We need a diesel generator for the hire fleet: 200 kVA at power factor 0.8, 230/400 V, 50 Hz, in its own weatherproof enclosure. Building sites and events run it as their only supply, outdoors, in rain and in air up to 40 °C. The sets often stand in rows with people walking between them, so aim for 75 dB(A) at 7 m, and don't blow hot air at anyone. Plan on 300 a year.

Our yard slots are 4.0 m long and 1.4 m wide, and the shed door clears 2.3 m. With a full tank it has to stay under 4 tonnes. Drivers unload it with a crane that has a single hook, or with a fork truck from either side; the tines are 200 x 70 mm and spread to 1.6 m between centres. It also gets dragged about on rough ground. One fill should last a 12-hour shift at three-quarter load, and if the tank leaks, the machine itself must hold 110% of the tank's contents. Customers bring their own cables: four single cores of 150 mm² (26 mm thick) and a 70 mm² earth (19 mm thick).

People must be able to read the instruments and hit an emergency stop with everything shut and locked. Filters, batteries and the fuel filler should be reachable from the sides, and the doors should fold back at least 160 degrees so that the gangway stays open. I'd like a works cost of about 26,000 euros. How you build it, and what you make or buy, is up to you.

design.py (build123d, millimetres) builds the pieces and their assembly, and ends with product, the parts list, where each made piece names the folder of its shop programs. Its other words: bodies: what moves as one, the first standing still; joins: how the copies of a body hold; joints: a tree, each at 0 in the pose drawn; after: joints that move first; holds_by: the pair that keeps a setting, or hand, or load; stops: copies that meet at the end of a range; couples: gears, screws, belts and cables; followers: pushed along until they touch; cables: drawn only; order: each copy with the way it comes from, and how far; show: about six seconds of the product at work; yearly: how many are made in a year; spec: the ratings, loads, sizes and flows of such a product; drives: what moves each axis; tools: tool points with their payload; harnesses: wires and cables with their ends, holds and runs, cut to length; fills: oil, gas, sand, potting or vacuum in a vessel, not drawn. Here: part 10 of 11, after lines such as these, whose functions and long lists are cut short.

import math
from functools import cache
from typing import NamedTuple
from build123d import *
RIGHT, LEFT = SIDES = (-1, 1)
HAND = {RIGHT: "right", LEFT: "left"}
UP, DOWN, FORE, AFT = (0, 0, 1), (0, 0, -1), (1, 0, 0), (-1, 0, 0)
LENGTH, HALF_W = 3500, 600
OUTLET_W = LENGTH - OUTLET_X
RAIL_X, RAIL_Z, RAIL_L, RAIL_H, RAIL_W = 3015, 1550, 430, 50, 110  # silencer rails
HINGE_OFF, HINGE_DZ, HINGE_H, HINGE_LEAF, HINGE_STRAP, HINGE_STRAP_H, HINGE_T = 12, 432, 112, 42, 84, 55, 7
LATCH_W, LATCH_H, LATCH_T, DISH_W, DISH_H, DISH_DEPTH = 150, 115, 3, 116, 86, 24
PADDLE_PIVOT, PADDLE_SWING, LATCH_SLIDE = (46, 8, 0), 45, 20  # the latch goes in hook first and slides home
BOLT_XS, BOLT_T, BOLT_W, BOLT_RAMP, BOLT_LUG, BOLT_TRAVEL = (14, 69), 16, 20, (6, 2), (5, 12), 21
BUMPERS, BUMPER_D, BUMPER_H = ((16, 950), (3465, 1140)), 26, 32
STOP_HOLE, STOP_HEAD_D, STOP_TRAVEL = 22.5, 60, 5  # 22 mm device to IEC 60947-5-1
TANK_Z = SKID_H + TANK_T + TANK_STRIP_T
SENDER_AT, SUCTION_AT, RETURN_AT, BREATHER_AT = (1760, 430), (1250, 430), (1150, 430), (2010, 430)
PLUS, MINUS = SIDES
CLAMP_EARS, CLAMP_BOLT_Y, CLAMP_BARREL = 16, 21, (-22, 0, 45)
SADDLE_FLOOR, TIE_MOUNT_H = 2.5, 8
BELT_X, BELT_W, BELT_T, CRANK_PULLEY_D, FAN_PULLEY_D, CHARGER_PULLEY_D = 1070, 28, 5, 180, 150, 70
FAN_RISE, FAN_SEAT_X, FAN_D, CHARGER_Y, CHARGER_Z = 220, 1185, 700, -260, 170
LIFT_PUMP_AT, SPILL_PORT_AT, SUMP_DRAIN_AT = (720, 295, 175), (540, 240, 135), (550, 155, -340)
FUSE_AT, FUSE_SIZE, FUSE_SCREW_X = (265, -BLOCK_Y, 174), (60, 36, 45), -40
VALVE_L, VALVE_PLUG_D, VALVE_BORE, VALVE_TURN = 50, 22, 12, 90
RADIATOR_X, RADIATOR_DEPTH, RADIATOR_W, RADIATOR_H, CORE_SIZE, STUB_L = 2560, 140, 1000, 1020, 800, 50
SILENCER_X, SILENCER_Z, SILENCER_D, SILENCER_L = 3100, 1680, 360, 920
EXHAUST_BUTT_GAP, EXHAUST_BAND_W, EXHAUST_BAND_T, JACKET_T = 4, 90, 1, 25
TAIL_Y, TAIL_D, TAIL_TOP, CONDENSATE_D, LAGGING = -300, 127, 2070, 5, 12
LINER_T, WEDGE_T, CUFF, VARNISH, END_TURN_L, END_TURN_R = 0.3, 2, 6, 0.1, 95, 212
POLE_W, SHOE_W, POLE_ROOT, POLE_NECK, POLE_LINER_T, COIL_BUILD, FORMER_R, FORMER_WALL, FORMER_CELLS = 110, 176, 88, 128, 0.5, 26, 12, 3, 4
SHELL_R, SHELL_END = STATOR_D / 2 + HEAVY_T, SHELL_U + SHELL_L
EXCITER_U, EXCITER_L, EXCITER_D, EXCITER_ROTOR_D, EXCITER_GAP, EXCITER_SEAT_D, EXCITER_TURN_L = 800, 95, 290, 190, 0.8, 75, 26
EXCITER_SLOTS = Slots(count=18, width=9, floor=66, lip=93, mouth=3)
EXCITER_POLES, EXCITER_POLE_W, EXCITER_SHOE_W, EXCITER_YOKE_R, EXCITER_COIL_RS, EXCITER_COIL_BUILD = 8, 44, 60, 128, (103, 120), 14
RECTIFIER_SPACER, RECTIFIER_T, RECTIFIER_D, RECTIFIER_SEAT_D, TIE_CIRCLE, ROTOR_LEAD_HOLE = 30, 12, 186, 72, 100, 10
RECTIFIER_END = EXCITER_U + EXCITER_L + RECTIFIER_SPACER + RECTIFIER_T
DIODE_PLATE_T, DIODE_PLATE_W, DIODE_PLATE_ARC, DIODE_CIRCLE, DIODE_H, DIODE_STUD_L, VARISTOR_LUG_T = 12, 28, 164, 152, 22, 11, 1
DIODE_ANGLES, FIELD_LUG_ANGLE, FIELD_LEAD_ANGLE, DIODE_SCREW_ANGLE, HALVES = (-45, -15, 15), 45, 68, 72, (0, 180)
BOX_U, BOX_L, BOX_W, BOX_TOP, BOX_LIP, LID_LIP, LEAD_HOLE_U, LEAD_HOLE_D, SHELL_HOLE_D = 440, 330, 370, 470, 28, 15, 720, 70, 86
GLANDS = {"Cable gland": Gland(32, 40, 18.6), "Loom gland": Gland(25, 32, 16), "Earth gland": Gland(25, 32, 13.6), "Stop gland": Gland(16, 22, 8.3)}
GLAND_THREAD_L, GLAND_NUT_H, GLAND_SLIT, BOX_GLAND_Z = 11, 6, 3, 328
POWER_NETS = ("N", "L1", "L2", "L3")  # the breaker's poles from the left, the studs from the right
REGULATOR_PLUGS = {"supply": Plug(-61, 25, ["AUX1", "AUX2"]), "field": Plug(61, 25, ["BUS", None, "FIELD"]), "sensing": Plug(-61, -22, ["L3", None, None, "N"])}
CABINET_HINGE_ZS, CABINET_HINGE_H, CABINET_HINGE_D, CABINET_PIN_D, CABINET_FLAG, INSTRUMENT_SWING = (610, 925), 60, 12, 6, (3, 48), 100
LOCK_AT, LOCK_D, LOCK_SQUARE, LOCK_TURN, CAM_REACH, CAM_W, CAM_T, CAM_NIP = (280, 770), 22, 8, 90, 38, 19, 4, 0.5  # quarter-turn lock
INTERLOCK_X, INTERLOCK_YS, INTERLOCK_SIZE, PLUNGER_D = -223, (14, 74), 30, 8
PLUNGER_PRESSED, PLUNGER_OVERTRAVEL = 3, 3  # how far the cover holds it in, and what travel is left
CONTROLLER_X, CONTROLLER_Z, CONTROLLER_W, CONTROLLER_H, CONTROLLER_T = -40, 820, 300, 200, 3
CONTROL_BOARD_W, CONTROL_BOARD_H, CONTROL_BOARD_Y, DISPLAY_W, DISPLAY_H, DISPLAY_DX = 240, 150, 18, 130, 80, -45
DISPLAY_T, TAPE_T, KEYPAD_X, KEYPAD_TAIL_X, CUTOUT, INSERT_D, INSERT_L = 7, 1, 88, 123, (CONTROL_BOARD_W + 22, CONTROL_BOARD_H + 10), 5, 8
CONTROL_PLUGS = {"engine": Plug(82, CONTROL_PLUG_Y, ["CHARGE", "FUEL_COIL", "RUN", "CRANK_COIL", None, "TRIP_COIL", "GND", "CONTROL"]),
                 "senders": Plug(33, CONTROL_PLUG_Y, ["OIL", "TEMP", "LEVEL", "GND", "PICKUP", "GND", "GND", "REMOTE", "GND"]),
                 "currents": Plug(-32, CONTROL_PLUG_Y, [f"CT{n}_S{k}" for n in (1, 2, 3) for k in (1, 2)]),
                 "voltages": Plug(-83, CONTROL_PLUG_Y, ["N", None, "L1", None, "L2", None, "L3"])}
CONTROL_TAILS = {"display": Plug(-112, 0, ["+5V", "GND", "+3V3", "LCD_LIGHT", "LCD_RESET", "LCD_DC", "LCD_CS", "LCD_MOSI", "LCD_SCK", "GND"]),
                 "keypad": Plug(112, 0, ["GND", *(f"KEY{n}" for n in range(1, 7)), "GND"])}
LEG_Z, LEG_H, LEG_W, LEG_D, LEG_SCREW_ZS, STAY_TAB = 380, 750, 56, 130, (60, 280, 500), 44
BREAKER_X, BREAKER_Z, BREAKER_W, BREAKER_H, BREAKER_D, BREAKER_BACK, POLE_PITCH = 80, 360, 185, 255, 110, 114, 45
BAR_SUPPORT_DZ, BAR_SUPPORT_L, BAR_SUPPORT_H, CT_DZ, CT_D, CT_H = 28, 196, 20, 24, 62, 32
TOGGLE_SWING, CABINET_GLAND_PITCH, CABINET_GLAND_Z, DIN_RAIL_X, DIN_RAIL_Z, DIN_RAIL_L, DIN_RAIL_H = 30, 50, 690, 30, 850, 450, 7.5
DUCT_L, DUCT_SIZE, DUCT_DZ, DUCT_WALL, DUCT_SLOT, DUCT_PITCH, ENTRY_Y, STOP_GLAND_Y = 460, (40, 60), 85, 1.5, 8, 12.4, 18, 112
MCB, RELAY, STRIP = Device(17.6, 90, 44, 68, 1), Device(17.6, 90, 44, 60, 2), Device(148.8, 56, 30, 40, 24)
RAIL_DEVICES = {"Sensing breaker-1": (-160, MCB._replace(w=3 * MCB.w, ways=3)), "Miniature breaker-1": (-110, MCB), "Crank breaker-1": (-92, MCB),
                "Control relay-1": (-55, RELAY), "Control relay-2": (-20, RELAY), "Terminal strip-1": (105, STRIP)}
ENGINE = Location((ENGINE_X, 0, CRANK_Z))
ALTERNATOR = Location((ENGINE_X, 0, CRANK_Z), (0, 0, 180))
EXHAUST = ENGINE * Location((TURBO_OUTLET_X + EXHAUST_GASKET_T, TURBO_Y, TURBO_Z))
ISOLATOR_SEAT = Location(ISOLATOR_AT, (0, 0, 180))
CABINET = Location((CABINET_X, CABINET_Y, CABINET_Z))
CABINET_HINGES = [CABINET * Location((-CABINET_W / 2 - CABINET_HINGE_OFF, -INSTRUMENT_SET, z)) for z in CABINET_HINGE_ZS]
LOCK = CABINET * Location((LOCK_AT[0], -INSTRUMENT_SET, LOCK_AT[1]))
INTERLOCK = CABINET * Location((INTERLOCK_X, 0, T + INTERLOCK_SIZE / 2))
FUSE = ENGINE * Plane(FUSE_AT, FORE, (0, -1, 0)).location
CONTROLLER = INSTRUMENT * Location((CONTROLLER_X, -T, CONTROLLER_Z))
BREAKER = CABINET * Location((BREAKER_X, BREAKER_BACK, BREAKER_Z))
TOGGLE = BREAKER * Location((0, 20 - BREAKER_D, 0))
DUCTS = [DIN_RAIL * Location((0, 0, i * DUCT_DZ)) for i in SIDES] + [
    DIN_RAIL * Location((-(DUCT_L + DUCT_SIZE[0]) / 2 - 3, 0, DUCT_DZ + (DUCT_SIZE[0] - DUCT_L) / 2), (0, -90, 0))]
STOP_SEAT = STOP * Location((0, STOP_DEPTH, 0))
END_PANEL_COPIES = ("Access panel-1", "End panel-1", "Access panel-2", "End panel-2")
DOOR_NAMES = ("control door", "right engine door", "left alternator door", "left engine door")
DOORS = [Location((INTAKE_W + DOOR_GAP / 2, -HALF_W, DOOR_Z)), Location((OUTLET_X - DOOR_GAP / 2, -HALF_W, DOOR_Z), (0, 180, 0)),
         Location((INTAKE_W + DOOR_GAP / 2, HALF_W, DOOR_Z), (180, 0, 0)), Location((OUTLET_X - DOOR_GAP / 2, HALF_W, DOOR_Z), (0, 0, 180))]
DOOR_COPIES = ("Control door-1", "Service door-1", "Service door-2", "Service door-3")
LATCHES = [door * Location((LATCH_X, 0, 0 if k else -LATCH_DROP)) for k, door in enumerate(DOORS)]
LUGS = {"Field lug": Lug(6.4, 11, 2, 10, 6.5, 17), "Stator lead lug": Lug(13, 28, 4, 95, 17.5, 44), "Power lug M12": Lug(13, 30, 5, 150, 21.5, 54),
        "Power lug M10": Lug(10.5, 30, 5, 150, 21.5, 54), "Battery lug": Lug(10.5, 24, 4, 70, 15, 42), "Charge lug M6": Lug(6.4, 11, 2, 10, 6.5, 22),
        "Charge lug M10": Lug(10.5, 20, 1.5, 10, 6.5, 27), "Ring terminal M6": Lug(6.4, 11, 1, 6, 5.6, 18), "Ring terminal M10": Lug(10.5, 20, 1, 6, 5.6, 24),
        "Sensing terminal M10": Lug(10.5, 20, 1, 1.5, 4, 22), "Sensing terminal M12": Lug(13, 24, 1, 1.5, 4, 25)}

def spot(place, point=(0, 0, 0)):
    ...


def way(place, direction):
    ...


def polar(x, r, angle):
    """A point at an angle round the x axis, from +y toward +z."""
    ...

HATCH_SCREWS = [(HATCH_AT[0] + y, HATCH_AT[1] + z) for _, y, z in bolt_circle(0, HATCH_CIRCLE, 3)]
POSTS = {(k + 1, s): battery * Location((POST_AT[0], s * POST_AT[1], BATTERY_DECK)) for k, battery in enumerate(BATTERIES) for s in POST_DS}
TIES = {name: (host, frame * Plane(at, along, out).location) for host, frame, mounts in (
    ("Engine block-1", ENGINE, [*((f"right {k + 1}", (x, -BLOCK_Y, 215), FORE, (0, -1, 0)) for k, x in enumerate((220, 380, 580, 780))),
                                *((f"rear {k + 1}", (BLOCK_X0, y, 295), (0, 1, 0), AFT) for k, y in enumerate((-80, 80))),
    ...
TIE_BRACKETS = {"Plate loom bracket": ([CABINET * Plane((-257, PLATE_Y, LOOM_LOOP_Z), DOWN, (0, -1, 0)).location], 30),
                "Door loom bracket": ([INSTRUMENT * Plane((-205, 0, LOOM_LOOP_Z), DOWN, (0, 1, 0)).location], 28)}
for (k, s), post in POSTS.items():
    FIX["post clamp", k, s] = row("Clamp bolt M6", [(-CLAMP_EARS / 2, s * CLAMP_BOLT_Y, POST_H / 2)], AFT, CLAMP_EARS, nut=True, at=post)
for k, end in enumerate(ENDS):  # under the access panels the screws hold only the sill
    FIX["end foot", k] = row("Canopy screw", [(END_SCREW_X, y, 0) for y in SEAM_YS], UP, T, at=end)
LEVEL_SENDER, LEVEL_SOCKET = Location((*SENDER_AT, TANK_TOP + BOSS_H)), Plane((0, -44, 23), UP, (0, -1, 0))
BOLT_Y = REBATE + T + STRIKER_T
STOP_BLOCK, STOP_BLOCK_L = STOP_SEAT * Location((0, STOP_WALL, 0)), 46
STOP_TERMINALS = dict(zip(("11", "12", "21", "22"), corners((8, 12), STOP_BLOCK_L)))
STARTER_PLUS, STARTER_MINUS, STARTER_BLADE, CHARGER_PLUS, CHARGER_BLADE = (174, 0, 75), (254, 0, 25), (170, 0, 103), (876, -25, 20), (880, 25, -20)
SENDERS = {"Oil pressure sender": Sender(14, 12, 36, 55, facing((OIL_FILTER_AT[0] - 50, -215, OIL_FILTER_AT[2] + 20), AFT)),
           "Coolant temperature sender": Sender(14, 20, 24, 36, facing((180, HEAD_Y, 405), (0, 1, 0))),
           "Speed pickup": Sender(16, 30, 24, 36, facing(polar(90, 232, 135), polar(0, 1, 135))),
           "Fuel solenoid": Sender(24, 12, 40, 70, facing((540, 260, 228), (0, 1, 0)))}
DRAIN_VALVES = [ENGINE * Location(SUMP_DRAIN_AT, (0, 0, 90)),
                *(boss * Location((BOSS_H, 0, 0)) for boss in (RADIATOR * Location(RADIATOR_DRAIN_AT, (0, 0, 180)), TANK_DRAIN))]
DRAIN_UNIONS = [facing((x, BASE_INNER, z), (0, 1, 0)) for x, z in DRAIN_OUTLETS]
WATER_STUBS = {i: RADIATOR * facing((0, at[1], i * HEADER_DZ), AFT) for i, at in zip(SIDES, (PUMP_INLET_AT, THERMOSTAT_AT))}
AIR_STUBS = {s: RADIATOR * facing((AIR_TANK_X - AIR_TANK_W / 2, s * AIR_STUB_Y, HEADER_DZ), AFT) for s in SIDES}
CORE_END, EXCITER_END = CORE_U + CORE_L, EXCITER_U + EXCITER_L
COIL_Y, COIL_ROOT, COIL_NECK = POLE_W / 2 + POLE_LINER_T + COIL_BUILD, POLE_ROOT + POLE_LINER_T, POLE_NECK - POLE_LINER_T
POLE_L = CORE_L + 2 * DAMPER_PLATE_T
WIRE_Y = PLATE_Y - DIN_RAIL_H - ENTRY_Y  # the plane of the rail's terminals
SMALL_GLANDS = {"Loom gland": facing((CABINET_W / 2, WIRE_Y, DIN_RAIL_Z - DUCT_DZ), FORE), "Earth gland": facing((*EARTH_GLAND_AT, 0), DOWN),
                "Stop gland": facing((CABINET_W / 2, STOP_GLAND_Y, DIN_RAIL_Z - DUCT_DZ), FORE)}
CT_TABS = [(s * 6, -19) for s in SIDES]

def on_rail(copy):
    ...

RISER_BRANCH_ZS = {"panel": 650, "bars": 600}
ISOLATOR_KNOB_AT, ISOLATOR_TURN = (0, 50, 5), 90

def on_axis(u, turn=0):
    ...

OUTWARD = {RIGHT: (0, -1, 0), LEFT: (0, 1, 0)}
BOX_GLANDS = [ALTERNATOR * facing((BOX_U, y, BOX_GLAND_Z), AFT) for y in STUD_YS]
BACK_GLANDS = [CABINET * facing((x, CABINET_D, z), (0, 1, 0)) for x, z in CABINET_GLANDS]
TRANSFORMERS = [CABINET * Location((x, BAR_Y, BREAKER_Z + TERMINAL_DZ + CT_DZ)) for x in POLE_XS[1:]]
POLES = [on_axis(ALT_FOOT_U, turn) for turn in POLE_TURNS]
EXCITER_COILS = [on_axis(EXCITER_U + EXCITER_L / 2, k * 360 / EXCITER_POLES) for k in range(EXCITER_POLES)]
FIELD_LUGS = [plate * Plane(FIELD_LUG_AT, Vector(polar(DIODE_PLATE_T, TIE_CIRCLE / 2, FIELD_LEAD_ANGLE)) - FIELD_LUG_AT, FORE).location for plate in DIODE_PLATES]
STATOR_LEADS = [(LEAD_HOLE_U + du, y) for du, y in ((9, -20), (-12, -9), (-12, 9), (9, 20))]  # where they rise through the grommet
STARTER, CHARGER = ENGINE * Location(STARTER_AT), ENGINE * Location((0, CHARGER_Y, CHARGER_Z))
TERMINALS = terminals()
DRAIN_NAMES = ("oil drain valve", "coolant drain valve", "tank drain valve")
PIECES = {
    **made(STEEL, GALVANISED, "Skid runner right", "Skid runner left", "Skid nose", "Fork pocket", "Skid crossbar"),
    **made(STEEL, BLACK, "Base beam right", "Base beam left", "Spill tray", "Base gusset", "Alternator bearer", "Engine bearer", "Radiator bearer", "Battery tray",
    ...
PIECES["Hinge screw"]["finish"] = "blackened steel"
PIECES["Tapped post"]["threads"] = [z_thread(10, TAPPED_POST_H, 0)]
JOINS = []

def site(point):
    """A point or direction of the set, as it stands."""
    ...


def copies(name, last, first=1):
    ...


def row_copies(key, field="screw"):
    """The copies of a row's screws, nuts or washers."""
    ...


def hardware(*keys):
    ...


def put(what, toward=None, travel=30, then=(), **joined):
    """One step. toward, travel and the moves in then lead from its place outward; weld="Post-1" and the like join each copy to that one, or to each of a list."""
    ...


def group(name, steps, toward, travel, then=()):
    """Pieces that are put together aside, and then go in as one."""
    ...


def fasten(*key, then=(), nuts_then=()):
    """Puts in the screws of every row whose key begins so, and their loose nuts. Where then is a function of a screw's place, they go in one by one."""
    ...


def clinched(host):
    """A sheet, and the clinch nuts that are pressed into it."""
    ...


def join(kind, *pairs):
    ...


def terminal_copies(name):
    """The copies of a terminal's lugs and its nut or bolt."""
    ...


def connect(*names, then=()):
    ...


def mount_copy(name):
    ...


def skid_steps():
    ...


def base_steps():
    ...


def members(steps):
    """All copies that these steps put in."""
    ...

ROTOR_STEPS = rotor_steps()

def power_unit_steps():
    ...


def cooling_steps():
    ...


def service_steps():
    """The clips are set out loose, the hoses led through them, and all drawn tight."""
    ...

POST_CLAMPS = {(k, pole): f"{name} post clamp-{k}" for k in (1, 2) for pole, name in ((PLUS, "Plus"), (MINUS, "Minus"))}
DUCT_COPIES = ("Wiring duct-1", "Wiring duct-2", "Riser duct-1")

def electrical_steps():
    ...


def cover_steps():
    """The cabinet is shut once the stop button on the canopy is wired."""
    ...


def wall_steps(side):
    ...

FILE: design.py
def silencer_steps():
    shell, baffles = "Silencer shell-1", ["Silencer outlet baffle-1", "Silencer turning baffle-1"]
    core = (put("Silencer return tube-1") + put(baffles[0], OUTWARD[RIGHT], 50, weld="Silencer return tube-1")
            + put(baffles[1], OUTWARD[LEFT], 180, weld="Silencer return tube-1") + put("Silencer transfer tube-1", OUTWARD[LEFT], 130, weld=baffles[1]))
    steps = (put(shell) + group("silencer core", core, OUTWARD[LEFT], 720) + join("weld", *[(baffle, shell) for baffle in baffles])
             + put("Silencer inlet-1", AFT, weld=shell) + put("Tail pipe-1", UP, weld=shell))
    for k, (s, foot) in enumerate(zip(SIDES, ("Silencer foot-1", "Silencer sliding foot-1"))):
        steps += put(f"Silencer end-{k + 1}", OUTWARD[s], weld=shell) + put(foot, OUTWARD[s], weld=f"Silencer end-{k + 1}")
    steps += put("Silencer jacket-1", "tied")
    return (put("Rail tie-1", UP, 10, [(LENGTH - RAIL_X, 0, 0)]) + fasten("rail tie")
            + put("Exhaust clamp-1", FORE, EXHAUST_BAND_W, clamp=["Exhaust pipe-1", "Silencer inlet-1"]) + group("silencer", steps, FORE, 60)
            + put(copies("Slide bush", 2), UP) + fasten("silencer"))


def canopy_steps():
    arch = put("Arch beam-1") + put("Lifting eye-1", UP, 140, weld="Arch beam-1") + [
        step for k, s in enumerate(SIDES) for step in put(f"Arch upright-{k + 1}", OUTWARD[s], 60, weld="Arch beam-1")]
    arch += put("Isolator bracket-1", FORE, weld="Arch upright-1") + put("Cabinet stay-1", AFT, weld="Arch upright-1")
    isolator = put(["Battery isolator-1", "Isolator knob-1"]) + connect("isolator in", "isolator out")
    bulkhead = clinched("Bulkhead-1") + put(copies("Leaf nut plate", 4, 3) + copies("Leaf nut plate", 8, 7), AFT, 50, weld="Bulkhead-1")
    sills = [step for hand in HAND.values() for step in group(
        f"{hand} sill", put(f"Rear sill {hand}-1") + put(f"Front sill {hand}-1", FORE, weld=f"Rear sill {hand}-1"), UP, 110)]
    steps = (group("lifting arch", arch, UP, 1300) + [step for s in SIDES for step in fasten("arch", s, nuts_then=[(0, 0, 700), (0, -s * 40, 0), (300, 0, 0)])]
             + fasten("stay", then=[(LEG_W, 0, 0), (0, -HALF_W, 0)]) + group("isolator", isolator, OUTWARD[RIGHT], 100) + fasten("isolator")
             + sills + put("End sill-1", AFT, 70) + put("End sill-2", FORE, 70) + fasten("end foot")
             + group("bulkhead", bulkhead + put("Radiator seal-1", AFT, glue="Bulkhead-1"), FORE, 2, [(0, 0, 15), (220, 0, 0)])
             + fasten("bulkhead foot", then=[(-200, 0, 0), (0, 0, 35), (0, -2 * HALF_W, 0)]) + fasten("steadies") + fasten("hanger")
             + put("Rain pipe seal-1", UP, press="Rain pipe-1") + put("Outlet floor-1", UP, 60, [(OUTLET_W, 0, 0)]) + fasten("outlet floor") + fasten("floor upstand")
             + wall_steps(RIGHT) + wall_steps(LEFT) + put("Floor sealant-1", "poured", glue="Outlet floor-1") + cover_steps() + service_steps() + silencer_steps())
    for k, panel in enumerate(END_PANEL_COPIES):
        out = Vector((AFT, FORE)[k // 2])
        steps += group(f"end wall {k + 1}", clinched(panel) + put(f"End lining-{k + 1}", -out, 60, glue=panel), out, 70) + fasten("end wall", k)
    for name in ("Centre roof", "Rear roof", "Front roof"):
        nuts = put(copies("Hatch nut", len(HATCH_SCREWS)), UP, 3, press=f"{name}-1") if name == "Front roof" else []
        steps += group(name.lower(), clinched(f"{name}-1") + nuts + put(f"{name} lining-1", DOWN, 140, glue=f"{name}-1"), UP, 200)
    for k, i in enumerate(SIDES):
        steps += fasten("roof seam", k, then=[(0, 0, -130), (i * 100, 0, 0), (0, -2 * HALF_W, 0)])
    return (steps + fasten("centre fascia") + fasten("rear fascia") + fasten("end top", 1) + fasten("front roof")
            + group("outlet grille", clinched("Outlet grille-1"), UP, 200) + fasten("grille top") + fasten("grille side") + fasten("end top", 3)
            + put("Eye gasket-1", UP, 130, glue="Centre roof-1") + put("Hatch gasket-1", UP, glue="Front roof-1") + put("Coolant hatch-1", UP) + fasten("hatch")
            + put(copies("Roof sealant", 2), "poured", glue="Centre roof-1") + put("Grille sealant-1", "poured", glue="Front roof-1")
            + put("Eave sealant-1", "poured", glue="Rear roof-1"))


def door_lining_copy(k):
    return DOOR_COPIES[k].replace("door", "door lining")


def door_steps(k):
    door, side = DOOR_COPIES[k], SIDES[k // 2]
    outward, post = OUTWARD[side], f"Centre post {HAND[side]}-1"
    leaf = put(door) + put([*copies("Strap nut plate", 2 * k + 2, 2 * k + 1), f"Latch frame-{k + 1}"], OUTWARD[-side], 40, weld=door)
    if k == 0:
        leaf += put("Window gasket-1", outward, 15, snap=door) + put("Window pane-1", outward, 15)  # the gasket's lips are drawn over with a cord
    for n in (2 * k + 1, 2 * k + 2):
        leaf += put([f"Hinge leaf-{n}", f"Hinge strap-{n}"], outward)
    leaf += fasten("hinge strap", k) + put(door_lining_copy(k), OUTWARD[-side], 60, glue=door)
    return (put(f"Door seal-{k + 1}", outward, 50, glue=post) + group(DOOR_NAMES[k], leaf, outward, 70) + fasten("hinge leaf", k)
            + put([f"Latch {name}-{k + 1}" for name in ("body", "paddle", "bolt")], way(DOORS[k], AFT), LATCH_SLIDE,
                  [Vector(outward) * 80])
            + fasten("latch", k) + put(f"Door bumper-{k + 1}", outward))


ORDER = (skid_steps() + base_steps() + power_unit_steps() + cooling_steps() + electrical_steps() + canopy_steps()
         + [step for k in range(4) for step in door_steps(k)])


# Wiring. In a run, numbers are free lengths and points lead the way

CORE_COLOURS = {"L1": "brown", "L2": "black", "L3": "grey", "N": "blue", "PE": "green-yellow"}
LOAD_AMPS, FIELD_AMPS, EXCITER_AMPS, CHARGE_AMPS, CT_RATIO = 289, 47, 4.3, 35, 80
FERRULE_L, FAN_OUT, TAP_R = 5, 3, 20  # wires turn out of a duct on this radius


def harness(name, after, ends, runs, wires=(), holds=None, cables=()):
    return {"name": name, "after": after, "ends": ends, "holds": holds or {}, "runs": runs, "wires": list(wires), "cables": list(cables)}


def run(frame, *stations, **words):
    return {"via": [site(spot(frame, s)) if isinstance(s, tuple) else s for s in stations]} | words


def end(on, by, frame, at, out, across=None, **words):
    return {"on": on, "by": by, "at": site(spot(frame, at)), "out": site(way(frame, out))} | ({"row": site(way(frame, across))} if across else {}) | words


def barrel(on, copy, place, **words):
    lug = LUGS[copy.rpartition("-")[0]]
    return end(on, f"ring M{2 * int(lug.hole / 2)}", place, (lug.reach, 0, lug.d / 2 + 0.2), FORE, drawn=copy, mm2=lug.mm2, **words)


def lug_end(name, layer=0, **words):
    return barrel(TERMINALS[name].on, terminal_copies(name)[layer], TERMINALS[name].layers()[layer][1], **words)


def board_end(name, **words):
    board, plugs = ("Regulator board-1", REGULATOR_PLUGS) if name in REGULATOR_PLUGS else ("Control board-1", CONTROL_PLUGS | CONTROL_TAILS)
    return {"board": board, "ref": f"J{list(plugs).index(name) + 1}"} | words


def breakout(frame, at, along):
    return {"at": site(spot(frame, at)), "along": site(way(frame, along))}


def ties(bundles):
    """Cable ties on their mounts, each round a bundle of so many millimetres."""
    return {name: {"tie": mount_copy(name)} | breakout(TIES[name][1], (0, 0, TIE_MOUNT_H + d / 2), FORE) for name, d in bundles.items()}


def bracket_tie(name, d):
    places, height = TIE_BRACKETS[name]
    return {"tie": f"{name}-1"} | breakout(places[0], (4, 0, height + d / 2), FORE)


def gland(copy, place):
    return {"by": copy} | breakout(place, (0, 0, (GLANDS[copy.rpartition("-")[0]].thread - GLAND_THREAD_L) / 2), UP)


def single(name, after, net, size, amps, first, last, frame, *between, holds=None, **words):
    """One wire from end to end."""
    return harness(name, after, {"a": first, "b": last}, [run(frame, "a", *between, "b", **words)], [[net, "a.1", "b.1", size, amps]], holds)

def rotor_harnesses():
    """Each phase of the exciter feeds a diode of either plate, and the plates feed the four poles in series."""
    def coil(k, y, z):
        return end(f"Field coil-{k + 1}", "lead", POLES[k], (face, y, z), FORE)

    after, face, r, found = row_copies(("field terminal",))[-1], POLE_L / 2 + FORMER_R + COIL_BUILD, TIE_CIRCLE / 2, []
    for k, turn in enumerate(half + a for half in HALVES for a in DIODE_ANGLES):
        frame, u = on_axis(RECTIFIER_END, turn), EXCITER_END + 13 - RECTIFIER_END
        found.append(single(f"Diode lead {k + 1}", after, f"EXCITER_{'UVW'[k % 3]}", "6 mm2 PTFE white", round(FIELD_AMPS / math.sqrt(3)),
                            end("Exciter rotor winding-1", "lead", frame, (u, EXCITER_SLOTS.floor, 0), (0, -1, 0)),
                            end(f"Stud diode-{k + 1}", "solder", frame, (DIODE_PLATE_T + DIODE_H - 3, DIODE_CIRCLE / 2 - 3, 0), (0, -1, 0)),
                            frame, 86, (-RECTIFIER_T, r, 0), (14, r, 0)))
    for k, (net, y, length) in enumerate((("FIELD+", 38, 88), ("FIELD-", -38, 108))):
        frame = on_axis(0, HALVES[k] + FIELD_LEAD_ANGLE)
        found.append(single(f"Field lead {k + 1}", after, net, "10 mm2 PTFE white", FIELD_AMPS, coil(k, y, COIL_ROOT + 5),
                            barrel(f"Diode plate-{k + 1}", f"Field lug-{k + 1}", FIELD_LUGS[k], fitted_in_place=True),
                            frame, length, "tape", 187, (EXCITER_U, r - 2, 0), (RECTIFIER_END - RECTIFIER_T, r, 0),
                            holds={"tape": {"by": "tape", "on": "Rotor shaft-1"} | breakout(frame, (EXCITER_U - 18, 45.5, 0), FORE)}))
    return found + [single(f"Pole link {k}", after, f"POLES{k}", "10 mm2 PTFE white", FIELD_AMPS, coil(k, -38, COIL_NECK - 8), coil((k + 1) % 4, 38, COIL_NECK - 8),
                           POLES[k], 134, (face + 20, -78, 78), dressed=True) for k in (1, 2, 3)]


def stator_harnesses():
    def coil(k, side):
        return end(f"Exciter field winding-{k + 1}", "lead", EXCITER_COILS[k], (front, side * 14, EXCITER_COIL_RS[1]), UP)

    def end_turn(u, y, **words):
        return end("Stator winding-1", "lead", ALTERNATOR, (u, y, math.sqrt(END_TURN_R ** 2 - y ** 2)), UP, **words)

    after, front, thin, rise = terminal_copies("stator")[-1], -EXCITER_L / 2 - 12, "1.5 mm2 silicone", LEAD_HOLE_U + 24
    found = [single(f"Exciter link {k + 1}", f"Exciter field winding-{EXCITER_POLES}", f"COILS{k + 1}", f"{thin} white", EXCITER_AMPS, coil(k, -1), coil(k + 1, 1),
                    EXCITER_COILS[k], 86, polar(front, 134, 90 + 180 / EXCITER_POLES), dressed=True) for k in range(EXCITER_POLES - 1)]
    for net, (u, y), length in zip(POWER_NETS[::-1], STATOR_LEADS, (210, 175, 175, 210)):
        found.append(single(f"Stator lead {net}", after, net, f"95 mm2 silicone 600 V {CORE_COLOURS[net]}", LOAD_AMPS, end_turn(u, y), lug_end(f"stud {net}"),
                            ALTERNATOR, length, (u, y, SHELL_R + 10)))
    return found + [
        harness("Auxiliary leads", after, {"winding": end_turn(rise, 7, across=(0, 1, 0), pitch=3.2), "plug": board_end("supply", fitted_in_place=True)},
                [run(ALTERNATOR, "winding", 190, (rise, 7, 275), (750, 60, 300), "box wall right", 175, (740, 100, 420), (700, 80, 425), "plug", cover="twisted")],
                [[net, f"winding.{n}", f"plug.{n}", f"{thin} yellow", EXCITER_AMPS] for n, net in enumerate(REGULATOR_PLUGS["supply"].nets, 1)], ties({"box wall right": 5})),
        harness("Exciter leads", after, {"first": coil(0, 1), "last": coil(EXCITER_POLES - 1, -1), "plug": board_end("field", fitted_in_place=True)},
                [run(ALTERNATOR, "first", 65, "pair"), run(ALTERNATOR, "last", 100, "pair"),
                 run(ALTERNATOR, "pair", 280, (780, 10, 226), (755, -7, 232), (rise, -7, 275), (750, -60, 300),
                     "box wall left", 175, (740, -100, 420), (700, -80, 425), "plug", cover="sleeve")],
                [["BUS", "first.1", "plug.1", f"{thin} red", EXCITER_AMPS], ["FIELD", "last.1", "plug.3", f"{thin} black", EXCITER_AMPS]],
                ties({"box wall left": 6}) | {"pair": breakout(ALTERNATOR, (786, 40, 175), UP)}),
        harness("Sensing leads", after, {"L3": lug_end("stud L3", 2), "N": lug_end("stud N", 2), "plug": board_end("sensing")},
                [run(ALTERNATOR, "L3", 185, (600, -150, 315), (640, -130, 275), "box floor left", 140, "box floor right", 160, (640, 160, 275),
                     "box side", 200, (650, 140, 375), (680, 70, 373), "plug"),
                 run(ALTERNATOR, "N", 145, (595, 150, 320), (620, 165, 290), "box side")],
                [[net, f"{net}.1", f"plug.{REGULATOR_PLUGS['sensing'].pin(net)}", f"{thin} 600 V {CORE_COLOURS[net]}", 0.01] for net in ("L3", "N")],
                ties({"box floor left": 3, "box floor right": 3, "box side": 5}))]


CABINET_FIXED = row_copies(("leg", 1), "nut")[-1]


def heavy_harnesses():
    def post(k, pole):
        return end(f"Battery-{k}", "ring M10", POSTS[k, pole], CLAMP_BARREL, UP, drawn=POST_CLAMPS[k, pole])

    found, here, earth = [], Location(), "70 mm2 flex green-yellow"
    for k, (net, length) in enumerate(zip(POWER_NETS, (322, 402, 488, 573))):
        box, back = BOX_GLANDS[3 - k], BACK_GLANDS[k]
        found.append(single(f"Power cable {net}", CABINET_FIXED, net, f"150 mm2 silicone 600 V {CORE_COLOURS[net]}", LOAD_AMPS,
                            lug_end(f"stud {net}", 1, fitted_in_place=True), lug_end(f"bar {net}", fitted_in_place=True),
                            here, 87, "box", length, (back.position.X - 15 - 15 * k, box.position.Y - 25 - 15 * k, 1220), "cabinet", 189,
                            holds={"box": gland(f"Cable gland-{4 - k}", box), "cabinet": gland(f"Cable gland-{5 + k}", back)}))
    for name, net, colour, first, last, *between in (
            ("Battery plus", "BATTERY", "red", post(2, PLUS), lug_end("isolator in"), 305, (1975, -484, 800)),
            ("Starter plus", "+24V", "red", lug_end("isolator out"), lug_end("starter plus"), 315, (1660, -420, 845)),
            ("Battery link", "+12V", "black", post(2, MINUS), post(1, PLUS), 390, (1894, -379, 710)),
            ("Battery minus", "GND", "black", post(1, MINUS), lug_end("starter minus"), 250, (1745, -290, 705))):
        found.append(single(name, "@right post", net, f"70 mm2 flex {colour}", CHARGE_AMPS, first, last, here, *between))
    return found + [
        single("Neutral link", terminal_copies("cabinet")[-1], "N>PE", earth, 0, lug_end("link"), lug_end("earth for link"),
               CABINET, 345, (-80, 90, 490), (-70, 145, 310), dressed=True),
        single("Base earth", CABINET_FIXED, "PE", earth, 0, lug_end("earth for base"), lug_end("base", fitted_in_place=True), CABINET, 180, "gland", 152,
               holds={"gland": gland("Earth gland-1", CABINET * SMALL_GLANDS["Earth gland"])}),
        single("Stator earth", CABINET_FIXED, "PE", earth, 0, lug_end("base", 1), lug_end("stator"), here, 395, (560, -350, 540))]


def strip_end(copy, level, numbers):
    """Ferrules in some terminals of a unit on the rail: level is 1 for the upper row, -1 for the lower."""
    device, frame = RAIL_DEVICES[copy][1], on_rail(copy)
    xs = [device.terminal_x(n) for n in numbers]
    return end(copy, "ferrule", frame, (sum(xs) / len(xs), -ENTRY_Y, level * device.h / 2), (0, 0, level), FORE,
               pins={str(n): site(spot(frame, (x, -ENTRY_Y, level * device.h / 2))) for n, x in zip(numbers, xs)})


def duct_taps(level, taps):
    """The ends, breakouts and runs along one duct. Each tap is a name, a unit and its terminals."""
    z, ends = DIN_RAIL_Z + level * DUCT_DZ, {name: strip_end(copy, level, numbers) for name, copy, numbers in taps}
    xs = [DIN_RAIL_X + RAIL_DEVICES[copy][0] + RAIL_DEVICES[copy][1].terminal_x(sum(numbers) / len(numbers)) for _, copy, numbers in taps]
    gaps = [abs(b - a) for a, b in zip(xs, xs[1:])]
    lengths = [DUCT_DZ - RAIL_DEVICES[copy][1].h / 2 - FERRULE_L + TAP_R / 2 - FAN_OUT * (len(numbers) == 1) for _, copy, numbers in taps]
    lengths[-1] += gaps[-1] - 3
    holds = {f"to {name}": breakout(CABINET, (x - math.copysign(TAP_R, xs[-1] - xs[0]), WIRE_Y, z), FORE) for name, x in zip(ends, xs[:-1])}
    names = list(holds)
    runs = [run(CABINET, a, round(gap, 1), b) | {"in": DUCT_COPIES[level > 0]} for a, b, gap in zip(names, names[1:], gaps)]
    return ends, holds, runs + [run(CABINET, hold, round(length), name) for hold, length, name in zip(names + names[-1:], lengths, ends)]


def engine_loom():
    """From the lower row of the terminal strip."""
    def socket(name):
        return end(f"{name}-1", "Deutsch 2", ENGINE * SENDERS[name].seat, (0, 0, SENDERS[name].length), UP, FORE, fitted_in_place=True, keyed="by the branch's length")

    def terminal(n):
        return next(f"{name}.{n}" for name, _, numbers in taps if n in numbers)

    taps = [(name, "Terminal strip-1", numbers) for name, numbers in (
        ("speed", (16, 17, 18)), ("returns", (13, 14, 15)), ("senders", (10, 11, 12)), ("outputs", (7, 8, 9)), ("supply", (1, 3, 4)))]
    ends, holds, runs = duct_taps(-1, taps)
    ends["to speed"] = {"by": "strip"} | holds.pop("to speed")
    ends |= {name: socket(sender) for name, sender in zip(("oil", "coolant", "pickup", "fuel"), SENDERS)} | {
        "level": end("Level sender-1", "Deutsch 2", LEVEL_SENDER * LEVEL_SOCKET.location, (0, 0, 0), UP, FORE, fitted_in_place=True, keyed="by the branch's length"),
        "charge": lug_end("starter plus", 1), "minus": lug_end("starter minus", 1), "charger": lug_end("charger"),
        "solenoid": end("Starter solenoid-1", "spade 6.3", STARTER, STARTER_BLADE, FORE, (0, 1, 0)),
        "fuse": end("Fuse holder-1", "lead", FUSE, (FUSE_SIZE[0] / 2, 0, FUSE_SIZE[2] / 2), FORE, (0, 1, 0), pitch=9),
        "lamp": end("Charging alternator-1", "spade 6.3", CHARGER, CHARGER_BLADE, AFT, (0, 1, 0))}
    holds |= ties({"right 1": 11, "right 2": 11, "right 3": 9, "right 4": 9, "rear 1": 9, "rear 2": 9, "left 1": 8, "left 2": 8, "skirt": 5}) | {
        "gland": gland("Loom gland-1", CABINET * SMALL_GLANDS["Loom gland"]), "engine": breakout(ENGINE, (150, -175, 290), (0, 1, -1)),
        "starter": breakout(ENGINE, (395, -205, 115), (-1, -1, -2))}
    runs += [run(CABINET, "gland", 158, "to speed") | {"in": DUCT_COPIES[0]}] + [run(ENGINE, *stations, cover="braid") for stations in (
        ("gland", 420, (110, -345, 510), (150, -320, 380), "engine"), ("engine", 125, "right 1", 160, "right 2", 200, "right 3", 200, "right 4"),
        ("engine", 105, "rear 1", 160, "rear 2", 95, "left 1", 262, "left 2", 320, (470, 160, 150), "skirt"),
        ("skirt", 490, (480, 190, -200), (480, 270, -420), "level"), ("rear 2", 300, (130, 190, 300), (165, 240, 370), "coolant"),
        ("left 2", 370, (460, 200, 170), (490, 370, 190), "fuel"), ("right 2", 150, (420, -175, 175), "starter"), ("right 2", 190, (425, -190, 165), "oil"))]
    runs += [run(ENGINE, *stations) for stations in (
        ("engine", 170, (130, -240, 270), "pickup"), ("right 4", 185, "charger"), ("right 4", 165, "lamp"),
        ("starter", 120, "charge"), ("starter", 100, "minus"), ("starter", 95, "solenoid"), ("starter", 150, "fuse"))]
    wires = [["+24V", "charge.1", "fuse.1", "10 mm2 flex red", CHARGE_AMPS], ["CHARGER", "charger.1", "fuse.3", "10 mm2 flex red", CHARGE_AMPS]]
    wires += [[net, terminal(n), to, size, amps] for net, n, to, size, amps in (
        ("FUSED", 1, "fuse.2", "4 mm2 red", 4), ("GND", 3, "minus.1", "4 mm2 black", 4), ("GND", 4, "fuel.2", "1.5 mm2 black", 1.5),
        ("CRANK", 7, "solenoid.1", "2.5 mm2 white", 10), ("FUEL", 8, "fuel.1", "1.5 mm2 orange", 1.5), ("CHARGE", 9, "lamp.1", "0.75 mm2 yellow", 0.1),
        ("PICKUP", 16, "to speed.1", "0.75 mm2 white", 0.01), ("GND", 17, "to speed.2", "0.75 mm2 brown", 0.01), ("GND", 18, "to speed.screen", "0.75 mm2 black", 0),
        *((net, n + 3 * k, f"{name}.{k + 1}", f"0.75 mm2 {colour}", 0.02) for n, name, signal in ((10, "oil", "OIL"), (11, "coolant", "TEMP"), (12, "level", "LEVEL"))
          for k, (net, colour) in enumerate(((signal, "violet"), ("GND", "black")))))]
    pickup = {"kind": "2x0.75 screened cable", "from": "to speed", "to": "pickup", "cores": [["PICKUP", "1", "1", "white", 0.01], ["GND", "2", "2", "brown", 0.01]]}
    return harness("Engine loom", CABINET_FIXED, ends, runs, wires, holds, [pickup])


def stop_cable():
    """One contact feeds the coils of the crank and fuel relays, the other the fuel solenoid."""
    numbers = (21, 23, 22, 24)
    cores = [[net, pin, pin, colour, amps]
             for net, pin, colour, amps in zip(("CONTROL", "RUN", "CONTROL", "FUEL_FEED"), STOP_TERMINALS, CORE_COLOURS.values(), (0.2, 0.2, 1.5, 1.5))]
    ends = {"strip": strip_end("Terminal strip-1", -1, numbers), "jacket": {"by": "strip"} | breakout(CABINET, (235, 145, DIN_RAIL_Z - DUCT_DZ), FORE),
            "button": end("Stop contact block-1", "ferrule", STOP_BLOCK, (0, STOP_BLOCK_L, 0), (0, 1, 0),
                          pins={n: site(spot(STOP_BLOCK, at)) for n, at in STOP_TERMINALS.items()})}
    return harness("Stop cable", "@right post", ends, [run(CABINET, "strip", 72, "jacket", 108, "gland", 220, (440, 80, 740), "button")],
                   [[net, f"strip.{n}", f"jacket.{pin}", f"1.5 mm2 {colour}", amps] for n, (net, pin, _, colour, amps) in zip(numbers, cores)],
                   {"gland": gland("Stop gland-1", CABINET * SMALL_GLANDS["Stop gland"])}, [{"kind": "4x1.5 cable", "from": "jacket", "to": "button", "cores": cores}])


def panel_loom():
    """From the upper row of the terminal strip, through the ducts, to the breakers, the relays and the controller. A relay has its coil at 1 and its contact at 2."""
    def terminal(n):
        return next(f"{name}.{n}" for name, _, numbers in strip if n in numbers)

    units = dict(zip(("sensing", "control", "crank", "crank relay", "fuel relay"), RAIL_DEVICES))
    strip = [(f"strip {numbers[0]}", "Terminal strip-1", numbers) for numbers in (range(n, n + 4) for n in range(1, STRIP.ways, 4))]
    tabs = {f"CT{n + 1}_S{k + 1}": end(f"Current transformer-{n + 1}", "spade 6.3", place, (*at, CT_H), UP, FORE)
            for n, place in enumerate(TRANSFORMERS) for k, at in enumerate(CT_TABS)}
    ends, holds, runs = {}, {}, []
    for level, row_name, more in ((1, "top", strip), (-1, "foot", [])):
        taps = duct_taps(level, [(f"{name} {row_name}", copy, range(1, RAIL_DEVICES[copy][1].ways + 1)) for name, copy in units.items()] + more)
        ends, holds, runs = ends | taps[0], holds | taps[1], runs + taps[2]
    ends |= {name: board_end(name) for name in CONTROL_PLUGS} | {net: lug_end(f"bar {net} back") for net in POWER_NETS} | tabs | {
        "switch": end("Cover switch-1", "lead", INTERLOCK, (0, INTERLOCK_YS[1], 0), (0, 1, 0), FORE, pitch=3),
        "coil": end("Main breaker-1", "lead", BREAKER, (-BREAKER_W / 2, -20, 60), AFT, UP, pitch=3), "earth": lug_end("earth for panel"), "panel": lug_end("panel")}
    x, stops = spot(CABINET.inverse() * DUCTS[2]).X, {"foot": 510, **dict(sorted(RISER_BRANCH_ZS.items())), "lower": DIN_RAIL_Z - DUCT_DZ}
    holds |= {f"riser {name}": breakout(CABINET, (x, WIRE_Y, z), UP) for name, z in stops.items()}
    holds |= ties({"bars": 8, "transformers": 13, "trip": 4, "bond": 7, "interlock": 4, "panel 1": 18, "panel 2": 15, "panel 3": 11}) | {
        "plate": bracket_tie("Plate loom bracket", 19), "door": bracket_tie("Door loom bracket", 19), "gather": breakout(CABINET, (0, 40, 600), AFT)}
    runs += [run(CABINET, f"riser {a}", stops[b] - stops[a], f"riser {b}") | {"in": DUCT_COPIES[2]} for a, b in zip(stops, list(stops)[1:])]
    runs += [run(CABINET, *stations) for stations in (
        ("riser lower", 80, "to sensing foot"), ("riser bars", 76, "transformers", 80, "bars"),
        *(("bars", 135 + k * POLE_PITCH, net) for k, net in enumerate(POWER_NETS)),
        *((net, length, "gather") for net, length in zip(tabs, (90, 100, 135, 145, 180, 195))),
        ("riser foot", 160, "trip", 135, "coil"), ("riser foot", 195, "bond", 150, "earth"), ("bond", 212, "interlock", 150, "switch"), ("panel 1", 95, "panel"),
        ("panel 1", 180, (-105, 60, 710), "voltages"), ("panel 2", 185, (-50, 60, 710), "currents"),
        ("panel 3", 175, (10, 60, 710), "senders"), ("panel 3", 190, (45, 60, 710), "engine"))]
    runs += [run(CABINET, "riser lower", 238, (x - 5, WIRE_Y, 900), (x + 10, WIRE_Y, 933), "to sensing top") | {"in": DUCT_COPIES[2]},
             run(CABINET, "riser panel", 130, "plate", 420, (-240, 85, 945), "door", 135, "panel 1", 55, "panel 2", 60, "panel 3", cover="spiral"),
             run(CABINET, "gather", 215, (-80, 100, 610), "transformers", cover="spiral")]
    engine, heavy, medium, light = (lambda net: f"engine.{CONTROL_PLUGS['engine'].pin(net)}"), "2.5 mm2", "1.5 mm2", "0.75 mm2"
    wires = [[net, a, b, f"{size} {'black' if net == 'GND' else 'red'}", amps] for net, a, b, size, amps in (
        ("FUSED", terminal(1), "control top.1", "4 mm2", 4), ("FUSED", terminal(2), "crank top.1", "4 mm2", 10), ("CONTROL", "control foot.1", terminal(21), medium, 4),
        ("CRANK_FEED", "crank foot.1", "crank relay foot.2", heavy, 10), ("CRANK", "crank relay top.2", terminal(7), heavy, 10),
        ("FUEL_FEED", terminal(24), "fuel relay foot.2", medium, 1.5), ("FUEL", "fuel relay top.2", terminal(8), medium, 1.5),
        ("CRANK_COIL", engine("CRANK_COIL"), "crank relay foot.1", light, 0.05), ("GND", "crank relay top.1", terminal(4), light, 0.05),
        ("FUEL_COIL", engine("FUEL_COIL"), "fuel relay foot.1", light, 0.05), ("GND", "fuel relay top.1", terminal(5), light, 0.05),
        ("TRIP_COIL", engine("TRIP_COIL"), "coil.1", light, 0.4), ("GND", "coil.2", terminal(6), light, 0.4),
        ("CONTROL", "control foot.1", "switch.1", light, 0.4), ("TRIP_COIL", "switch.2", engine("TRIP_COIL"), light, 0.4),
        *((net, terminal(n), engine(net), light, amps) for net, n, amps in (("GND", 3, 0.6), ("CHARGE", 9, 0.1), ("CONTROL", 22, 0.6), ("RUN", 23, 0.1))),
        *((net, terminal(n), f"senders.{k + 1}", light, 0.02) for k, (net, n) in enumerate(zip(CONTROL_PLUGS["senders"].nets, (*range(10, 14), *range(16, 21))))))]
    for n, net in enumerate(POWER_NETS):
        pins = [f"{net}.1", *([f"sensing foot.{n}", f"sensing top.{n}"] if n else []), f"voltages.{CONTROL_PLUGS['voltages'].pin(net)}"]
        wires += [[net, a, b, f"{medium} 600 V {CORE_COLOURS[net]}", 0.01] for a, b in zip(pins[::2], pins[1::2])]
    wires += [[net, f"{net}.1", f"currents.{CONTROL_PLUGS['currents'].pin(net)}", f"{heavy} grey", round(LOAD_AMPS / CT_RATIO, 1)] for net in tabs]
    return harness("Panel loom", "@right post", ends, runs, wires + [["PE", "earth.1", "panel.1", "6 mm2 green-yellow", 0]], holds)


def cabinet_harnesses():
    found = [single("Cabinet bond", terminal_copies("cabinet")[-1], "PE", "6 mm2 green-yellow", 0, lug_end("earth for cabinet"), lug_end("cabinet"), CABINET, 190),
             single("Cover bond", "@right post", "PE", "6 mm2 green-yellow", 0, lug_end("cabinet", 1), lug_end("cover"), CABINET, 355, (-305, 60, 330), dressed=True)]
    for name, at, out, length, turn in (("display", (DISPLAY_DX - DISPLAY_W / 2, DISPLAY_T, 0), AFT, 35, (-CONTROL_BOARD_W / 2 - 6, CONTROL_BOARD_Y - 4, 0)),
                                        ("keypad", (KEYPAD_TAIL_X, -CONTROLLER_T, 0), (0, 1, 0), 30, (KEYPAD_TAIL_X, CONTROL_BOARD_Y - 2, 0))):
        ends = {"unit": end(f"{name.title()}-1", "lead", CONTROLLER, at, out, UP), "board": board_end(name)}
        tail = {"kind": f"FFC {len(CONTROL_TAILS[name].nets)}-way 1.0 pitch", "from": "unit", "to": "board", "amps": 0.2}
        found.append(harness(f"{name.title()} tail", "Control board-1", ends, [run(CONTROLLER, "unit", length, turn, "board")], cables=[tail]))
    return found


HARNESSES = [*rotor_harnesses(), *stator_harnesses(), *heavy_harnesses(), engine_loom(), stop_cable(), panel_loom(), *cabinet_harnesses()]


# Motion

def door_swing(k):
    """How far a door opens: until its skin, or on the engine doors the latch's rim, meets the bumper."""
    reach = abs(BUMPERS[k % 2][0] - DOORS[k].position.X) - BUMPER_D / 2 + 4
    return round(180 - math.degrees(math.atan2(BUMPER_H - 2 * HINGE_OFF + LATCH_T * (k % 2), reach)), 1)


def door_body(k):
    glazing = ["Window gasket-1", "Window pane-1"] if k == 0 else []
    hinges = [copy for name in ("Hinge strap", "Strap nut plate") for copy in copies(name, 2 * k + 2, 2 * k + 1)]
    return [DOOR_COPIES[k], door_lining_copy(k), f"Latch body-{k + 1}", f"Latch frame-{k + 1}", *hinges, *glazing, *hardware(("hinge strap", k), ("latch", k))]


def door_joints(k):
    name, striker, body, bolt = DOOR_NAMES[k], f"Latch striker-{k + 1}", f"Latch body-{k + 1}", f"Latch bolt-{k + 1}"
    return [{"name": name, "type": "hinge", "on": "frame", "moves": name, "at": site(spot(DOORS[k], (0, -HINGE_OFF, 0))), "axis": site(way(DOORS[k], DOWN)),
             "range": [0, door_swing(k)], "after": {f"{name} latch": PADDLE_SWING}, "holds_by": [bolt, striker]},
            {"name": f"{name} latch", "type": "hinge", "on": name, "moves": f"{name} latch", "at": site(spot(LATCHES[k], PADDLE_PIVOT)), "axis": site(way(DOORS[k], UP)),
             "range": [0, PADDLE_SWING], "holds_by": [f"Latch paddle-{k + 1}", body]},  # a spring inside the latch brings the paddle back to 0
            {"name": f"{name} bolt", "type": "slide", "on": name, "moves": f"{name} bolt", "at": site(spot(LATCHES[k], (PADDLE_PIVOT[0], BOLT_Y + BOLT_T / 2, 0))),
             "axis": site(way(DOORS[k], AFT)), "range": [0, BOLT_TRAVEL]}]


def shaft_joint(name, y, z):
    return {"name": name, "type": "hinge", "on": "frame", "moves": name, "at": site(spot(ENGINE, (BELT_X, y, z))), "axis": site(AFT)}


LOCK_COPIES = ["Lock knob-1", "Lock cam-1", *row_copies(("lock cam",))]
RPM, ENGINE_WATTS, COOLANT_BAR, BOOST_BAR, HOIST_NEWTONS = 1500, 185000, 1, 1.6, 33000  # at 160 kW the alternator takes 173 kW, fan and charger 6
TORQUE = round(ENGINE_WATTS / (RPM * math.pi / 30))
FLOWS = [
    {"of": "diesel oil", "bar": 0.3, "in": site((*SUCTION_AT, TANK_Z + 30)), "out": site(spot(ENGINE, Vector(LIFT_PUMP_AT) - (0, 0, 10))), "bore": 6},
    {"of": "diesel oil", "bar": 0.3, "in": site(spot(ENGINE, Vector(SPILL_PORT_AT) - (0, 0, 10))), "out": site((*RETURN_AT, TANK_Z + 30)), "bore": 6},
    *[{"of": fluid, "bar": bar, "in": site(spot(valve, (-5, 0, 0))), "out": site(spot(union, (0, 0, 20))), "open": {name: VALVE_TURN}, "shut": {name: 0}, "bore": 10}
      for fluid, bar, name, valve, union in zip(("mineral oil", "water", "diesel oil"), (0.1, COOLANT_BAR, 0.1), DRAIN_NAMES, DRAIN_VALVES, DRAIN_UNIONS)],
    {"of": "exhaust", "bar": 0.07, "in": site(spot(EXHAUST, (5, 0, 0))), "out": site((SILENCER_X, TAIL_Y, TAIL_TOP - 10)), "bore": 75},
    {"of": "water", "bar": COOLANT_BAR, "in": site(spot(WATER_STUBS[1], (0, 0, STUB_L - 5))), "out": site(spot(WATER_STUBS[-1], (0, 0, STUB_L - 5)))},
    {"of": "air", "bar": BOOST_BAR, "in": site(spot(AIR_STUBS[RIGHT], (0, 0, STUB_L))), "out": site(spot(AIR_STUBS[LEFT], (0, 0, STUB_L)))},
]

product = {
    "name": "Enclosed diesel generator set, 200 kVA",
    "yearly": 300,
    "pieces": PIECES,
    "bodies": {
        "frame": ["Base beam right-1"],
        "crankshaft": ["Crankshaft-1", *(name for name in members(ROTOR_STEPS) if name != "Bearing outer ring-1"), *hardware(("flywheel",))],
        "fan": ["Fan pulley-1", "Cooling fan-1", *row_copies(("fan",))],
        "charger": ["Charger pulley-1"],
        **{name: door_body(k) for k, name in enumerate(DOOR_NAMES)},
        **{f"{name} latch": [f"Latch paddle-{k + 1}"] for k, name in enumerate(DOOR_NAMES)},
        **{f"{name} bolt": [f"Latch bolt-{k + 1}"] for k, name in enumerate(DOOR_NAMES)},
        "instrument door": [name for step in ORDER if step.get("group") == "instrument door" for name in members(step["steps"])
                            if name not in LOCK_COPIES + copies("Cabinet hinge leaf", 2)],
        "instrument door lock": LOCK_COPIES,
        "cover switch": ["Cover switch plunger-1"],
        "emergency stop": ["Emergency stop button-1"],
        "breaker toggle": ["Breaker toggle-1"],
        "isolator": ["Isolator knob-1"],
        **{name: [f"Drain valve lever-{k + 1}"] for k, name in enumerate(DRAIN_NAMES)},
    },
    "joins": JOINS,
    "joints": [
        shaft_joint("crankshaft", 0, 0), shaft_joint("fan", 0, FAN_RISE), shaft_joint("charger", CHARGER_Y, CHARGER_Z),
        *[joint for k in range(4) for joint in door_joints(k)],
        {"name": "instrument door", "type": "hinge", "on": "frame", "moves": "instrument door", "at": site(CABINET_HINGES[0].position), "axis": site(DOWN),
         "range": [0, INSTRUMENT_SWING], "after": {"control door latch": PADDLE_SWING, "control door": 120, "instrument door lock": LOCK_TURN},
         "holds_by": ["Lock cam-1", "Cabinet wrapper-1"]},
        {"name": "instrument door lock", "type": "hinge", "on": "instrument door", "moves": "instrument door lock", "at": site(LOCK.position),
         "axis": site(OUTWARD[LEFT]), "range": [0, LOCK_TURN], "holds_by": ["Lock knob-1", "Lock body-1"]},
        {"name": "cover switch", "type": "slide", "on": "frame", "moves": "cover switch", "at": site(INTERLOCK.position), "axis": site(OUTWARD[LEFT]),
         "range": [-PLUNGER_PRESSED, PLUNGER_OVERTRAVEL]},
        {"name": "emergency stop", "type": "slide", "on": "frame", "moves": "emergency stop", "at": site(STOP_SEAT.position), "axis": site(OUTWARD[LEFT]),
         "range": [0, STOP_TRAVEL], "holds_by": ["Emergency stop button-1", "Emergency stop body-1"]},
        {"name": "breaker toggle", "type": "hinge", "on": "frame", "moves": "breaker toggle", "at": site(TOGGLE.position), "axis": site(AFT), "range": [0, TOGGLE_SWING],
         "holds_by": ["Breaker toggle-1", "Main breaker-1"]},
        {"name": "isolator", "type": "hinge", "on": "frame", "moves": "isolator", "at": site(spot(ISOLATOR_SEAT, ISOLATOR_KNOB_AT)), "axis": site(OUTWARD[LEFT]),
         "range": [0, ISOLATOR_TURN], "holds_by": ["Isolator knob-1", "Battery isolator-1"]},
        *[{"name": name, "type": "hinge", "on": "frame", "moves": name, "at": site(spot(DRAIN_VALVES[k], (VALVE_L / 2, 0, 0))), "axis": site(UP), "range": [0, VALVE_TURN],
           "holds_by": [f"Drain valve lever-{k + 1}", f"Drain valve-{k + 1}"]} for k, name in enumerate(DRAIN_NAMES)],
    ],
